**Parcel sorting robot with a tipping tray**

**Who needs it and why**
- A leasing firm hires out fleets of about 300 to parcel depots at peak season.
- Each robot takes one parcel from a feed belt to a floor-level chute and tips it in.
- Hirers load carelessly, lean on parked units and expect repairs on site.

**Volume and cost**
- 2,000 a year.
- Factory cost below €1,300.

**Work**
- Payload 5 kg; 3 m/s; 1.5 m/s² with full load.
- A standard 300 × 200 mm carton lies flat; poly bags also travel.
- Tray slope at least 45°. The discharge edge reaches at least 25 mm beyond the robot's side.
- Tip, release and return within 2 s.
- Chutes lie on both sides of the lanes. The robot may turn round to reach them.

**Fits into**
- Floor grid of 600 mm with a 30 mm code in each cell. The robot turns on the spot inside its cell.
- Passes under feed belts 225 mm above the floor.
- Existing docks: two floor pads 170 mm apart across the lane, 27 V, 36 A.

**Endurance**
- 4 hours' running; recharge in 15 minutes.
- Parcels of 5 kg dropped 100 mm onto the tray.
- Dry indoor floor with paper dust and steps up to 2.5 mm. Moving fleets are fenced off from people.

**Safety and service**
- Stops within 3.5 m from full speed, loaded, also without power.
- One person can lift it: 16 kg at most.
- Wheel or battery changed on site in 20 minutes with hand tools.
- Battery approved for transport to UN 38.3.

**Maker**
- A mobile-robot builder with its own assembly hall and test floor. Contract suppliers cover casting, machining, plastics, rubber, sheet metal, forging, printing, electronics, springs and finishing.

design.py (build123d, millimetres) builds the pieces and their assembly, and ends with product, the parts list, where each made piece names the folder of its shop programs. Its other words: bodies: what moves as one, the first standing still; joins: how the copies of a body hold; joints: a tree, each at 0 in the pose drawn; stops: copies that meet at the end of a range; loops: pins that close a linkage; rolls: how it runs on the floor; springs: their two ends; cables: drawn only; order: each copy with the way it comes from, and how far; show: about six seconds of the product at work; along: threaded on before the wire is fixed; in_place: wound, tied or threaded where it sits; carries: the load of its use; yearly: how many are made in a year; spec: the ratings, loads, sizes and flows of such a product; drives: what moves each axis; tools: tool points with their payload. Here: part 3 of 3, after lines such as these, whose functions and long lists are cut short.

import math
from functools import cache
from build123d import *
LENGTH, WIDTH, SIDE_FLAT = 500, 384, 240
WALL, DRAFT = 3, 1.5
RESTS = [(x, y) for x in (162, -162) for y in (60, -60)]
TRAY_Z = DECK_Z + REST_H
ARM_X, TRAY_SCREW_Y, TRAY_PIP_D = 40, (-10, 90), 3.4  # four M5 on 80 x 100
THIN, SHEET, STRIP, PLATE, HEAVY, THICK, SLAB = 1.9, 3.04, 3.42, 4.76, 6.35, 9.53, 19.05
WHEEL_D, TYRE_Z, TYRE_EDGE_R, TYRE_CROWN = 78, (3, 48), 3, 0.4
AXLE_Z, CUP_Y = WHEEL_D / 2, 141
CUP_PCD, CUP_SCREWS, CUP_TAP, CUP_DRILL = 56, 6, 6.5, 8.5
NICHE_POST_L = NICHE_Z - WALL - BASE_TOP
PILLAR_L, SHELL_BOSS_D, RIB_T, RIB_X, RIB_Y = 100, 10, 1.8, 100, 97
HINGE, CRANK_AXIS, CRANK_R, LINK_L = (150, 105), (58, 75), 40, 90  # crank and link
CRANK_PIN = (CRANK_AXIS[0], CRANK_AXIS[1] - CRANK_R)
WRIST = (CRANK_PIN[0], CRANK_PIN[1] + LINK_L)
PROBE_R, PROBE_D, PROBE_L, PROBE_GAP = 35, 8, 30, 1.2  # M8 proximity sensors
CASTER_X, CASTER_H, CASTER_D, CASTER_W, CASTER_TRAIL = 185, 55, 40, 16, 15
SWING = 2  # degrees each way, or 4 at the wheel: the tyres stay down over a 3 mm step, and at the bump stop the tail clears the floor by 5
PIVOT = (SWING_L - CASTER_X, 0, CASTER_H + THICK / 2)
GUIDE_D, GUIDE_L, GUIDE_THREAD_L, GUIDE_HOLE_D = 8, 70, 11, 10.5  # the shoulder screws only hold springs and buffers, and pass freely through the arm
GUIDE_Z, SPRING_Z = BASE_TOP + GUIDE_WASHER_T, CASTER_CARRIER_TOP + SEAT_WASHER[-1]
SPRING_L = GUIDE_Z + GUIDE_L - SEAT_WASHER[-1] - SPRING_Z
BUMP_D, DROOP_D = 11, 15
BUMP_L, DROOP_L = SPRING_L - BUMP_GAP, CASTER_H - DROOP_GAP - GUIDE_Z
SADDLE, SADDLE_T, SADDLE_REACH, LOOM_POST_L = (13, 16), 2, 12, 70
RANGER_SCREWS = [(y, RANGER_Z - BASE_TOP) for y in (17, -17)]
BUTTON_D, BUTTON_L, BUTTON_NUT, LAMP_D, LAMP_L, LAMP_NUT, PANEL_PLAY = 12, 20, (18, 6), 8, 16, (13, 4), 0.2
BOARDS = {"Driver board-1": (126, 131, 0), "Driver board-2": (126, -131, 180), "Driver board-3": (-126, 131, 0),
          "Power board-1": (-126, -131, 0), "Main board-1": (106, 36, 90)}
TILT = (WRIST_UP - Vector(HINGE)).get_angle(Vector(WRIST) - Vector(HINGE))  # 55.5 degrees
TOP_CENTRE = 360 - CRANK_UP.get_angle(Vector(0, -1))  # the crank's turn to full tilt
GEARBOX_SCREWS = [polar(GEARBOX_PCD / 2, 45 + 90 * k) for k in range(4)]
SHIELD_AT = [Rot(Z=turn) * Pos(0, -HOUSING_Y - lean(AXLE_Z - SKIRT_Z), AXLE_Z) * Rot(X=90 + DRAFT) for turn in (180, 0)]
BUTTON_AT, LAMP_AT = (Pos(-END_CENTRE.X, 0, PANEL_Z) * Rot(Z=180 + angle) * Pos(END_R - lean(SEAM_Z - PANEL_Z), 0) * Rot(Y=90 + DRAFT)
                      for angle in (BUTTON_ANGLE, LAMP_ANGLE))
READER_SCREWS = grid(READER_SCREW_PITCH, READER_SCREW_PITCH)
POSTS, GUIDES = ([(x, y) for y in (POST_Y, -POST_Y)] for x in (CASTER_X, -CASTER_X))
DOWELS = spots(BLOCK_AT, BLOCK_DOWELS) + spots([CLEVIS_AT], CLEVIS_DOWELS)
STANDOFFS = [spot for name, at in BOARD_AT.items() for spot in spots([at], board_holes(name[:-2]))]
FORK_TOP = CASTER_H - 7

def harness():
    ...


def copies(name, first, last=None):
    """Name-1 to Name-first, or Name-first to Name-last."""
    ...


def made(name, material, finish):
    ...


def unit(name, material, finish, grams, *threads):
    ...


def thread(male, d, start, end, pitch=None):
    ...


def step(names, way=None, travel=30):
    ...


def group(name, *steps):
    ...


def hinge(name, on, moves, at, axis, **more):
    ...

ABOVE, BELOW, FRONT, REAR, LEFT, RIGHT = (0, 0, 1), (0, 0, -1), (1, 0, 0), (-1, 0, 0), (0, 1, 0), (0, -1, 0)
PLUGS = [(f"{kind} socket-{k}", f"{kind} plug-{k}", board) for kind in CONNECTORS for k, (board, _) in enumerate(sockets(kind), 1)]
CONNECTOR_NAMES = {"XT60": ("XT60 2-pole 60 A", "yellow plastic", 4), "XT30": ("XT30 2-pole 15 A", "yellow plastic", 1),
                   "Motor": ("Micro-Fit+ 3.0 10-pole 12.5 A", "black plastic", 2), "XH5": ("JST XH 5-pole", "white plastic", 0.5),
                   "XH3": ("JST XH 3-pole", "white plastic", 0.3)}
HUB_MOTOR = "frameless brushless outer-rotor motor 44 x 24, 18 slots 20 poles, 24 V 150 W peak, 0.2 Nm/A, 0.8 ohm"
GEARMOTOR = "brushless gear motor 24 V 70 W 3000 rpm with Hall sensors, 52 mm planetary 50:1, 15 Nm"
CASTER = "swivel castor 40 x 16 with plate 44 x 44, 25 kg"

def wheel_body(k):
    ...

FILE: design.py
def wheel_joins(k):
    pairs = [("Wheel stator", "Axle", "press"), ("Sensor board", "Wheel winding", "glue"), ("Tyre", "Rotor cup", "overmould"),
             ("Rotor magnets", "Rotor cup", "glue"), ("Encoder ring", "Motor cover", "glue"), ("Lead sleeve", "Axle", "press")]
    return [*[[f"{a}-{k}", f"{b}-{k}", how] for a, b, how in pairs],
            *[[hall, f"Sensor board-{k}", "solder"] for hall in copies("Hall sensor", 3 * k - 2, 3 * k)],
            [f"Sensor board-{k}", f"Axle-{k}", "glue"], [f"Bearing inner ring-{2 * k - 1}", f"Axle-{k}", "press"],
            [f"Bearing outer ring-{2 * k - 1}", f"Motor cover-{k}", "press"], [f"Bearing outer ring-{2 * k}", f"Rotor cup-{k}", "press"]]


def wheel_steps(k, outside, inside):
    def bearing(n):
        return [f"Bearing inner ring-{n}", f"Bearing outer ring-{n}"]

    return [
        group(f"sensors {k}", step(f"Sensor board-{k}"), step(copies("Hall sensor", 3 * k - 2, 3 * k), outside)),
        group(f"wound stack {k}", step([f"Wheel stator-{k}", f"Wheel winding-{k}"]), step(f"@sensors {k}", inside)),
        group(f"motor cover {k}", step(f"Motor cover-{k}"), step(bearing(2 * k - 1), outside), step(f"Encoder ring-{k}", outside)),
        # The stack is pressed home while the board's glue is wet, so the board settles on the axle's flange
        group(f"stator {k}", step(f"Axle-{k}"), step([f"Key-{k}", f"Lead sleeve-{k}"], FRONT), step(f"@wound stack {k}", outside, 60),
              step(f"@motor cover {k}", inside, 50)),
        group(f"hub motor {k}", step(f"Rotor cup-{k}"), {"put": [f"Tyre-{k}"], "in_place": "poured"},
              step(bearing(2 * k), inside, 60), step(f"Rotor magnets-{k}", inside, 50), step(f"@stator {k}", inside, 60),
              step(copies("Motor screw", CUP_SCREWS * (k - 1) + 1, CUP_SCREWS * k), inside, 45)),
        step(f"@hub motor {k}", outside, 90),
    ]


def caster_steps(k):
    return [step([f"Caster {part}-{k}" for part in ("plate", "fork", "wheel")], BELOW, 70), step(copies("Caster screw", 4 * k - 3, 4 * k), BELOW, 70)]


def contact_steps(k):
    screws, washers, nuts, block_screws = (copies(f"Contact {part}", 2 * k - 1, 2 * k) for part in ("screw", "washer", "nut", "block screw"))
    return [group(f"contact {k}", step(f"Contact block-{k}"), step(f"Charge contact-{k}", BELOW), step(screws, BELOW), step(washers, ABOVE), step(nuts, ABOVE)),
            step(f"@contact {k}", BELOW), step([*block_screws, f"Terminal screw-{k}"], BELOW, 40),
            step(f"Contact sleeve-{k}", ABOVE), step(f"Cable lug-{k}", ABOVE), step(f"Contact nut-{4 + k}", ABOVE)]


def panel_steps(name, its_nut, at):
    out = at.z_axis.direction
    return [step(name, out), {"put": [its_nut], "path": [list(out * -20), [0, 0, 80]]}]


def shield_steps(k):
    out = SHIELD_AT[k - 1].z_axis.direction
    screws, washers, nuts = (copies(f"Shield {part}", 2 * k - 1, 2 * k) for part in ("screw", "washer", "nut"))
    return [step(f"Wheel shield-{k}", out, 60), step(screws, out, 70), *[{"put": names, "path": [list(out * -15), [0, 0, 60]]} for names in (washers, nuts)]]


def board_steps(name):
    return [group(name.lower(), step(name), step([socket for socket, _, board in PLUGS if board == name], ABOVE)), step(f"@{name.lower()}", ABOVE, 120)]


product = {
    "name": "Parcel sorting robot with tilt tray",
    "yearly": 2000,
    "pieces": {
        **made("Tub", "PC-ABS", "black plastic"), **made("Cover", "PC-ABS", "black plastic"), **made("Tray", "ABS", "#ffd21e plastic"),
        **made("Base plate", "aluminium 6061-T6", "aluminium"), **made("Reader window", "acrylic", "clear"),
        **made("Wheel shield", "acetal (POM)", "black plastic"), **made("Tray sleeve", "aluminium 6061-T6", "aluminium"),
        **made("Axle block", "aluminium 6061-T6", "aluminium"), **made("Axle cap", "mild steel S235", "zinc steel"),
        **made("Axle", "steel C45", "blackened steel"), **made("Rotor cup", "free-cutting steel 11SMnPb30", "nickel"),
        **made("Tyre", "TPU", "#38342f rubber"),
        **made("Motor cover", "aluminium 6061-T6", "aluminium"),
        **made("Caster carrier", "aluminium 6061-T6", "aluminium"), **made("Caster post", "aluminium 6061-T6", "aluminium"),
        **made("Caster spring", "spring steel", "spring steel"), **made("Swing arm", "aluminium 6061-T6", "aluminium"),
        **made("Pivot clevis", "mild steel S235", "zinc steel"), **made("Pivot pin", "steel C45", "blackened steel"),
        **made("Tilt frame", "mild steel S235", "zinc steel"), **made("Crank", "steel C45", "zinc steel"), **made("Link", "mild steel S235", "blackened steel"),
        **made("Link pin", "steel C45", "blackened steel"), **made("Hinge shaft", "steel C45", "blackened steel"),
        **made("Tray arm", "aluminium 6061-T6", "black paint"), **made("Tray carrier", "aluminium 5052-H32", "black paint"),
        **made("Battery pad", "foam", "dark grey foam"), **made("Battery stop", "aluminium 5052-H32", "aluminium"),
        **made("Contact block", "acetal (POM)", "black plastic"), **made("Charge contact", "copper", "nickel"),

        **made("Reader bracket", "aluminium 5052-H32", "aluminium"), **made("Ranger bracket", "aluminium 5052-H32", "aluminium"),
        **made("Sensor board", "FR4", "green plastic"), **made("Driver board", "FR4", "green plastic"),
        **made("Power board", "FR4", "green plastic"), **made("Main board", "FR4", "green plastic"),

        "Wheel stator": unit(f"wound stator of a {HUB_MOTOR}", "steel", "steel", 165),
        "Wheel winding": unit(f"wound stator of a {HUB_MOTOR}", "copper", "copper", 75),  # one unit with the stack
        "Rotor magnets": unit(f"NdFeB magnet ring 45 x 50 x 24 of a {HUB_MOTOR}", "neodymium", "nickel", 62),
        "Encoder ring": unit("magnetic encoder ring 29 x 38, 26 pole pairs", "ferrite", "dark grey plastic", 2),
        "Hall sensor": unit("Hall latch SS41F, TO-92S, 5 V", "epoxy", "black plastic", 0.1),
        "Tilt gearmotor": unit(GEARMOTOR, "steel", "dark grey paint", 980, *[thread(False, 5, (*at, 0), (*at, -10)) for at in GEARBOX_SCREWS]),
        "Gearmotor shaft": unit(GEARMOTOR, "steel", "steel", 45),
        "Caster plate": unit(CASTER, "steel", "zinc steel", 42), "Caster fork": unit(CASTER, "steel", "zinc steel", 52),
        "Caster wheel": unit(CASTER, "polyurethane", "dark grey plastic", 24),
        "Battery": unit("lithium titanate battery pack 10S, 23 V 6 Ah, with protection board, balancer, 50 A fuse, thermistor, shunt and CAN lead",
                        "cells", "#1c62c8 plastic", 2200),
        "Battery strap": unit("hook-and-loop webbing strap 20 x 350", "fabric", "dark grey fabric", 9),
        "Floor reader": unit("floor code camera with ring light, 100 x 75 degree lens, 100 frames/s, 5 V 1.5 W", "aluminium", "black paint", 110,
                             *[thread(False, 3, (*at, 0), (*at, -6)) for at in READER_SCREWS]),
        "Reader seal": unit("self-adhesive foam ring 33 x 39 x 7", "foam", "black foam", 0.2),
        "Lens hood": unit("self-adhesive foam ring 14.5 x 20 x 7", "foam", "black foam", 0.1),
        "Distance sensor": unit("time-of-flight distance sensor 8 m, 5 V 0.35 W", "PC", "black plastic", 12,
                                *[thread(False, 3, (0, y, 0), (7, y, 0)) for y, _ in RANGER_SCREWS]),
        "Tray sensor": unit("inductive proximity sensor M8 x 30, 2 mm, 5 V, NPN", "stainless steel", "nickel", 12, thread(True, PROBE_D, (0, 0, 0), (0, 0, -PROBE_L), 1)),
        "Power button": unit("latching push-button switch M12 with push-on tabs, 36 V 2 A", "aluminium", "black paint", 7, thread(True, BUTTON_D, (0, 0, 0), (0, 0, -BUTTON_L), 1)),
        "Status lamp": unit("panel indicator lamp M8, smoked, with LED and push-on tabs, 5 V 20 mA", "PC", "dark grey plastic", 3, thread(True, LAMP_D, (0, 0, 0), (0, 0, -LAMP_L), 1)),
        "Antenna": unit("self-adhesive film antenna 2.4 GHz with U.FL lead", "polyimide", "black plastic", 1),
        "Tray rest": unit("rubber buffer 16 x 10 with M4 stud", "rubber", "black rubber", 4, thread(True, 4, (0, 0, 0), (0, 0, -6))),
        **{name: unit(f"hexagon spacer M4 x {length}, male-female", "steel", "zinc steel", grams,
                      thread(True, 4, (0, 0, 0), (0, 0, -6)), thread(False, 4, (0, 0, length), (0, 0, length - 10)))
           for name, length, grams in (("Pillar", PILLAR_L, 43), ("Loom post", LOOM_POST_L, 30), ("Niche post", NICHE_POST_L, 21))},
        "Guide screw": unit("shoulder screw ISO 7379 8 x 70, M6, 12.9", "steel", "blackened steel", 35,
                            thread(True, 6, (0, 0, -GUIDE_L), (0, 0, -GUIDE_L - GUIDE_THREAD_L))),
        "Guide spacer": unit(f"rubber buffer sleeve 7.8 x {DROOP_D}, 80 Shore A, cut to {DROOP_L:.1f}", "rubber", "black rubber", 4),
        "Bump stop": unit(f"polyurethane rubber sleeve 7.8 x {BUMP_D}, 95 Shore A, cut to {BUMP_L:.1f}", "rubber", "black rubber", 1.3),
        "Seat washer": unit("plain washer ISO 7091, 9 x 16 x 1.6", "steel", "zinc steel", 1.7),
        "Hinge bush": unit("flanged polymer bush 12 x 14 x 7", "acetal (POM)", "dark grey plastic", 0.7),
        **{name: unit("flanged polymer bush 6 x 8 x 6", "acetal (POM)", "dark grey plastic", 0.3) for name in ("Link bush", "Pivot bush")},
        "Guide washer": unit("heavy washer DIN 7349, 6.4 x 17 x 3", "steel", "zinc steel", 4.6),
        "Post washer": unit("spacer washer 6.4 x 20 x 5", "steel", "zinc steel", 11),
        "Key": unit("parallel key DIN 6885 A 4 x 4 x 16", "steel", "steel", 1.9),
        "Cross pin": unit("slotted spring pin ISO 8752 4 x 24", "steel", "blackened steel", 1.5),
        "Dowel": unit("slotted spring pin ISO 8752 4 x 12", "steel", "blackened steel", 0.7),
        "Grommet": unit("slit push-in rubber grommet 7 x 11 x 14, with a tapered lip", "rubber", "black rubber", 0.7),
        "Lead sleeve": unit("silicone bush sleeve 4.4 x 5 x 5", "silicone rubber", "white rubber", 0.1),
        "Contact sleeve": unit("brass spacer 4.3 x 7 x 12, nickel plated", "brass", "nickel", 2.4),
        "Cable lug": unit("angled cable lug 6 mm2, M4", "copper", "tin", 3),
        "Cable saddle": unit("latching screw-mount cable saddle 13 x 16", "PA6", "white plastic", 1),
        **{f"{kind} {half}": unit(f"{name} {half}", "PA6", finish, grams) for kind, (name, finish, grams) in CONNECTOR_NAMES.items() for half in ("socket", "plug")},

        **{name: {"bought": standard} for name, standard in {
            "Bearing inner ring": "BEARING 6001", "Bearing outer ring": "BEARING 6001", "Insert": "INSERT M4x6", "Standoff": "STANDOFF M3x14",
            "Tub screw": "ISO10642 M4x12", "Bracket screw": "ISO7380 M4x8", "Contact block screw": "ISO10642 M4x12", "Saddle screw": "ISO7380 M4x10",
            "Block screw": "ISO4762 M5x14", "Cap screw": "ISO4762 M5x20", "Gearbox screw": "ISO4762 M5x12", "Post screw": "ISO4762 M6x55",
            "Caster screw": "ISO7380 M5x10", "Frame screw": "ISO7380 M5x10", "Motor screw": "ISO7380 M3x8", "Pinch screw": "ISO4762 M5x25",
            "Reader screw": "ISO7380 M3x8", "Ranger screw": "ISO7380 M3x8", "Board screw": "ISO7380 M3x6",
            "Tray screw": "ISO10642 M5x16", "Contact screw": "ISO10642 M4x16", "Contact nut": "ISO10511 M4", "Contact washer": "ISO7089 M4",
            "Terminal screw": "ISO10642 M4x25", "Shield nut": "ISO10511 M4", "Shield washer": "ISO7089 M4", "Crank washer": "ISO7089 M12",
            "Sensor nut": "ISO4035 M8x1", "Lamp nut": "ISO4035 M8x1", "Button nut": "ISO4035 M12x1",
            "Clevis screw": "ISO7380 M5x10", "Pivot clip": "DIN6799 5", "Pin clip": "DIN6799 5", "Shaft clip": "DIN6799 9"}.items()},
        "Deck screw": {"bought": "ISO10642 M4x16", "finish": "blackened steel"},
        "Shield screw": {"bought": "ISO7380 M4x12", "finish": "zinc steel"},
        "Niche screw": {"bought": "ISO7380 M4x10", "finish": "zinc steel"},
        "Edge screw": {"bought": "ISO4762 M4x20", "finish": "zinc steel"},
    },
    "bodies": {
        "chassis": ["Base plate-1"],
        "left wheel": wheel_body(1),
        "right wheel": wheel_body(2),
        "tray": ["Tray-1", "Tray carrier-1", "Hinge shaft-1", "Link pin-2", "Pin clip-2", *copies("Tray arm", 2), *copies("Cross pin", 2),
                 *copies("Shaft clip", 2), *copies("Tray sleeve", 4), *copies("Tray screw", 4)],
        "crank": ["Gearmotor shaft-1", "Crank-1", "Key-3", "Pinch screw-1", "Link pin-1", "Pin clip-1"],
        "link": ["Link-1", *copies("Link bush", 2)],
        "swing arm": ["Swing arm-1", "Pivot pin-1", "Caster plate-2", *copies("Caster screw", 5, 8), *copies("Pivot clip", 2), *copies("Seat washer", 2)],
        "front fork": ["Caster fork-1"], "front caster": ["Caster wheel-1"],
        "rear fork": ["Caster fork-2"], "rear caster": ["Caster wheel-2"],
    },
    "joins": [
        # Screws, studs and panel nuts are locked by a nylon patch or thread locker
        *wheel_joins(1), *wheel_joins(2),
        # Inserts are knurled and set hot; standoffs clinch themselves into the plate
        *[[name, "Cover-1", "press"] for name in copies("Insert", len(RESTS))],
        *[[name, "Base plate-1", "press"] for name in copies("Standoff", len(STANDOFFS)) + copies("Dowel", len(DOWELS))],
        *[[name, "Pivot clevis-1", "press"] for name in copies("Pivot bush", 2) + copies("Dowel", 5, 6)],
        *[[f"{name}-{k}", f"Guide screw-{k}", "press"] for name in ("Guide spacer", "Bump stop") for k in (1, 2)],
        *[[name, "Tilt frame-1", "press"] for name in copies("Hinge bush", 2)], *[[name, "Link-1", "press"] for name in copies("Link bush", 2)],
        *[[name, f"Axle block-{k}", "press"] for k in (1, 2) for name in copies("Dowel", 2 * k - 1, 2 * k)],
        ["Crank-1", "Gearmotor shaft-1", "clamp"], ["Link pin-1", "Crank-1", "press"], ["Link pin-2", "Tray arm-1", "press"],
        *[[f"Cross pin-{k}", other, "press"] for k in (1, 2) for other in (f"Tray arm-{k}", "Hinge shaft-1")],
        ["Reader window-1", "Tub-1", "glue"], ["Reader seal-1", "Reader window-1", "glue"], ["Lens hood-1", "Reader window-1", "glue"],
        ["Antenna-1", "Tub-1", "glue"], ["Battery pad-1", "Base plate-1", "glue"],
        # The straps close by hook and loop; the motor plugs latch, and the others hold by friction
        *[[name, other, "tie"] for name in copies("Battery strap", 2) for other in ("Battery-1", "Base plate-1")],
        *[[socket, board, "solder"] for socket, _, board in PLUGS], *[[plug, socket, "press"] for socket, plug, _ in PLUGS],
    ],
    "joints": [
        hinge("left wheel", "chassis", "left wheel", (0, CUP_Y + sum(TYRE_Z) / 2, AXLE_Z), LEFT),
        hinge("right wheel", "chassis", "right wheel", (0, -CUP_Y - sum(TYRE_Z) / 2, AXLE_Z), LEFT),
        hinge("crank", "chassis", "crank", (-ARM_X, *CRANK_AXIS), REAR),
        hinge("link", "crank", "link", (-ARM_X + THICK, *CRANK_PIN), REAR),
        hinge("tilt", "chassis", "tray", (0, *HINGE), REAR, range=[0, round(TILT, 1)]),
        hinge("suspension", "chassis", "swing arm", PIVOT, LEFT, range=[-SWING, SWING], lifted=True),
        hinge("front swivel", "chassis", "front fork", (CASTER_X, 0, FORK_TOP), ABOVE),
        hinge("front caster", "front fork", "front caster", (CASTER_X - CASTER_TRAIL, 0, CASTER_D / 2), LEFT),
        hinge("rear swivel", "swing arm", "rear fork", (-CASTER_X, 0, FORK_TOP), ABOVE),
        hinge("rear caster", "rear fork", "rear caster", (-CASTER_X - CASTER_TRAIL, 0, CASTER_D / 2), LEFT),
    ],
    "loops": [{"between": ["link", "tray"], "at": [-ARM_X + THICK, *WRIST], "axis": list(REAR)}],
    "stops": [{"joint": "suspension", "at": -SWING, "between": ["Swing arm-1", "Guide spacer-1"]},
              {"joint": "suspension", "at": SWING, "between": ["Seat washer-1", "Bump stop-1"]}],
    "springs": [{"copy": f"Caster spring-{k}", "from": ["swing arm", [x, y, SPRING_Z]], "to": ["chassis", [x, y, SPRING_Z + SPRING_L]]}
                for k, (x, y) in enumerate(GUIDES, 1)],
    "rolls": {"along": list(FRONT), "wheels": [["left wheel", "Tyre-1"], ["right wheel", "Tyre-2"], ["front caster", "Caster wheel-1"], ["rear caster", "Caster wheel-2"]]},
    # Wheels: 0.2 Nm/A at 3.5 and 10 A; 4400 degrees a second is 3 m/s. Each needs 0.62 Nm for 1.5 m/s2, loaded.
    #   Rated torque at top speed takes 15.4 V + 3.5 A x 1.1 ohm (hot, with cable and bridge) = 19.2 V, which a pack run down to 20 V still gives.
    # Crank: 0.22 Nm x 50 x 0.8. It needs 7 Nm to tip 5 kg at full speed, and its peak gives over 20 Nm at the hinge.
    #   A delivery is one turn with a dwell of 0.5 s at the upper sensor, while the parcel clears the lip. Closing, the driver pushes with 3 Nm at most.
    "drives": [{"joint": "left wheel", "by": ["Wheel stator-1", "Rotor magnets-1"], "rated": 0.7, "peak": 2, "speed": 4400},
               {"joint": "right wheel", "by": ["Wheel stator-2", "Rotor magnets-2"], "rated": 0.7, "peak": 2, "speed": 4400},
               {"joint": "crank", "by": ["Tilt gearmotor-1", "Gearmotor shaft-1"], "rated": 8.9, "peak": 15, "speed": 360}],
    "tools": [{"on": "Tray-1", "at": [0, 0, TRAY_Z + WALL], "payload_kg": 5}],
    "carries": [{"on": ["Tray-1"], "newtons": 50}],
    # Rails
    #   23 V (20 to 27 V), 25 A: battery, 6 mm2 pair, power board J1, fuse F1, drive switch Q1 to Q3, J3 to J5, a 1.5 mm2 pair to each driver
    #   27 V, 36 A charge: floor contacts, 6 mm2 pair, power board J2, 50 A fuse F3, ideal diode Q4 to Q6 and charge switch Q7 to Q9, back to back.
    #     The pack never feeds the contacts, so the dock signal shows the charger alone.
    #     Turned round on the dock, the robot draws 1 mA: Q4 to Q6 block 80 V, and the clamp D1, behind its own fuse F4, is two-way
    #   5 V, 2 A: from pack or dock by fuse F2, damping resistor R14, the power button (J7) and the converter; feeds the main board (J6) and the lamp (J8)
    #   12 V gates and brake relay, 5 V motor sensors and 3.3 V logic are made on each driver; 3.3 V on the main board
    # Loads
    #   left and right hub motor, 10 A peak, with Hall sensors and encoder: drivers 1 and 2, J2, one cable through each hollow axle
    #   tilt gearmotor, 6 A peak, with Hall sensors: driver 3, J2; it runs only while the wheels stand
    #   CAN and enable: main board J8, J6 and J2 to J3 of drivers 1, 2 and 3
    #   tray sensors: main board J3 (down) and J4 (up); floor reader J5; distance sensor J7; antenna on the radio module's U.FL
    #   the pack's current, temperature and cell voltages: CAN, main board J9. It has its own protection and 50 A fuse; no fan
    # Stops
    #   fleet stop, lost radio or two missed codes: the wheels brake into the battery (3 m from 3 m/s), and then the enable line drops
    #   the power button opens Q1 to Q3 and takes the enable line's supply, whatever the firmware does
    #   without enable, supply or CAN, each driver's relay K1 falls shut and puts 0.56 ohm resistors across its motor:
    #     up to 7.8 A and 1.6 Nm a wheel at 3 m/s. The tyres slip at first, at about 60 N, but can't lock; 18.7 kg stop in 2.3 m.
    #     A raised tray sinks slowly
    # Leads
    #   none goes to the cover; those of button and lamp are pushed on once the nuts are tight
    #   each wheel cable is potted in its axle, and gets its plug's housing after the motor cover is on
    "cables": harness(),
    "order": [  # the tub stands on a raised fixture, so the casters go in from below
        step("Tub-1"), step("Reader window-1", ABOVE, 60), step(["Reader seal-1", "Lens hood-1", "Antenna-1"], ABOVE, 60),
        group("clevis", step("Pivot clevis-1"), *[{"put": [f"Pivot bush-{k}"], "path": [[0, -10 * side, 0], [0, 0, 30]]} for k, side in ((1, 1), (2, -1))]),
        group("base", step("Base plate-1"), step(copies("Standoff", len(STANDOFFS)), BELOW), step(copies("Dowel", len(DOWELS)), ABOVE),
              step("@clevis", ABOVE), step(copies("Clevis screw", 2), ABOVE, 70), step("Swing arm-1", ABOVE), step("Pivot pin-1", LEFT, 60),
              step(copies("Pivot clip", 2), REAR, 20),
              *contact_steps(1), *contact_steps(2), step("Battery pad-1", ABOVE), step(copies("Battery stop", 2), ABOVE),
              step(copies("Bracket screw", 3, 6), ABOVE, 40), step("Battery-1", ABOVE, 40), {"put": copies("Battery strap", 2), "in_place": "threaded"}),
        step("@base", ABOVE, 80), step(copies("Tub screw", 8), BELOW),
        *panel_steps("Power button-1", "Button nut-1", BUTTON_AT), *panel_steps("Status lamp-1", "Lamp nut-1", LAMP_AT),
        step(copies("Axle block", 2), ABOVE, 100), step(copies("Block screw", 4), ABOVE, 110), *shield_steps(1), *shield_steps(2),
        *wheel_steps(1, LEFT, RIGHT), *wheel_steps(2, RIGHT, LEFT),
        step(copies("Axle cap", 2), ABOVE, 80), step(copies("Cap screw", 4), ABOVE, 90),
        step(copies("Caster post", 2), ABOVE, 100), step("Caster carrier-1", ABOVE, 120), step(copies("Post washer", 2), ABOVE, 100),
        step(copies("Post screw", 2), ABOVE, 110), *caster_steps(1),
        *[{"put": copies(name, 2), "path": [[-22, 0, 0], [0, 0, 100]]} for name in ("Guide washer", "Guide spacer")],
        step(copies("Seat washer", 2), ABOVE, 60), step(copies("Caster spring", 2), ABOVE, 60),
        *[group(f"guide {k}", step(f"Guide screw-{k}"), step(f"Seat washer-{k + 2}", BELOW, 100), step(f"Bump stop-{k}", BELOW, 100)) for k in (1, 2)],
        step("@guide 1", ABOVE, 110), step("@guide 2", ABOVE, 110), *caster_steps(2),
        group("reader", step("Reader bracket-1"), step("Floor reader-1", BELOW), step(copies("Reader screw", 4), ABOVE)),
        group("ranger", step("Ranger bracket-1"), step("Distance sensor-1", FRONT), step(copies("Ranger screw", 2), REAR)),
        step("@ranger", ABOVE, 100), step(copies("Bracket screw", 2), ABOVE, 110),
        step(copies("Loom post", 4), ABOVE, 110), step("@reader", ABOVE, 100), step(copies("Cable saddle", 4), ABOVE), step(copies("Saddle screw", 4), ABOVE, 40),
        group("crank", step("Crank-1"), step("Link pin-1", FRONT)),
        group("link", step("Link-1"), step(copies("Link bush", 2), REAR)),
        group("driven arm", step("Tray arm-1"), step("Link pin-2", FRONT)),
        group("tilt drive", step("Tilt frame-1"), step("Hinge bush-1", REAR), step("Hinge bush-2", FRONT), step("Grommet-1", FRONT),
              step(copies("Tray sensor", 2), REAR), step(copies("Sensor nut", 2), REAR), step(copies("Sensor nut", 3, 4), FRONT),
              step(["Tilt gearmotor-1", "Gearmotor shaft-1"], REAR, 50), step(copies("Gearbox screw", 4), FRONT, 135),
              step("Crank washer-1", FRONT, 135), step("Key-3", LEFT, 120),
              {"put": ["@crank"], "path": [[25, 0, 0], [0, 0, 110]]}, step("Pinch screw-1", LEFT, 130),
              step("@driven arm", ABOVE, 40), step("Tray arm-2", ABOVE, 50), step("Hinge shaft-1", FRONT, 140),
              step(copies("Cross pin", 2), ABOVE, 50), step(copies("Shaft clip", 2), RIGHT, 20),
              {"put": ["@link"], "path": [[20, 0, 0], [0, 0, 120]]}, step(copies("Pin clip", 2), RIGHT, 100)),
        step("@tilt drive", ABOVE, 110), step(copies("Frame screw", 6), ABOVE, 130),
        *[one for name in BOARDS for one in board_steps(name)], step(copies("Board screw", len(STANDOFFS)), ABOVE, 120),
        step([plug for _, plug, _ in PLUGS], ABOVE, 110), step(copies("Pillar", 8) + copies("Niche post", 4), ABOVE, 130),
        group("cover", step("Cover-1"), step(copies("Insert", len(RESTS)), ABOVE)),
        step("@cover", ABOVE, 90), step(copies("Deck screw", 6) + copies("Edge screw", 2), ABOVE), step(copies("Niche screw", 4), ABOVE, 80),
        step(copies("Tray rest", 4), ABOVE),
        step("Tray carrier-1", ABOVE), step("Tray-1", ABOVE), step(copies("Tray sleeve", 4), ABOVE, 80), step(copies("Tray screw", 4), ABOVE, 80),
    ],
    "show": [{"move": {"roll": 600}, "seconds": 1.8}, {"move": {"crank": round(TOP_CENTRE)}, "seconds": 1.2},
             {"move": {"crank": round(TOP_CENTRE)}, "seconds": 0.5}, {"move": {"crank": 360}, "seconds": 1}, {"move": {"roll": 0}, "seconds": 1.8}],
    "spec": {"size": [LENGTH, WIDTH, 200], "grams": 13700, "volts": 23, "run_hours": 4},
}
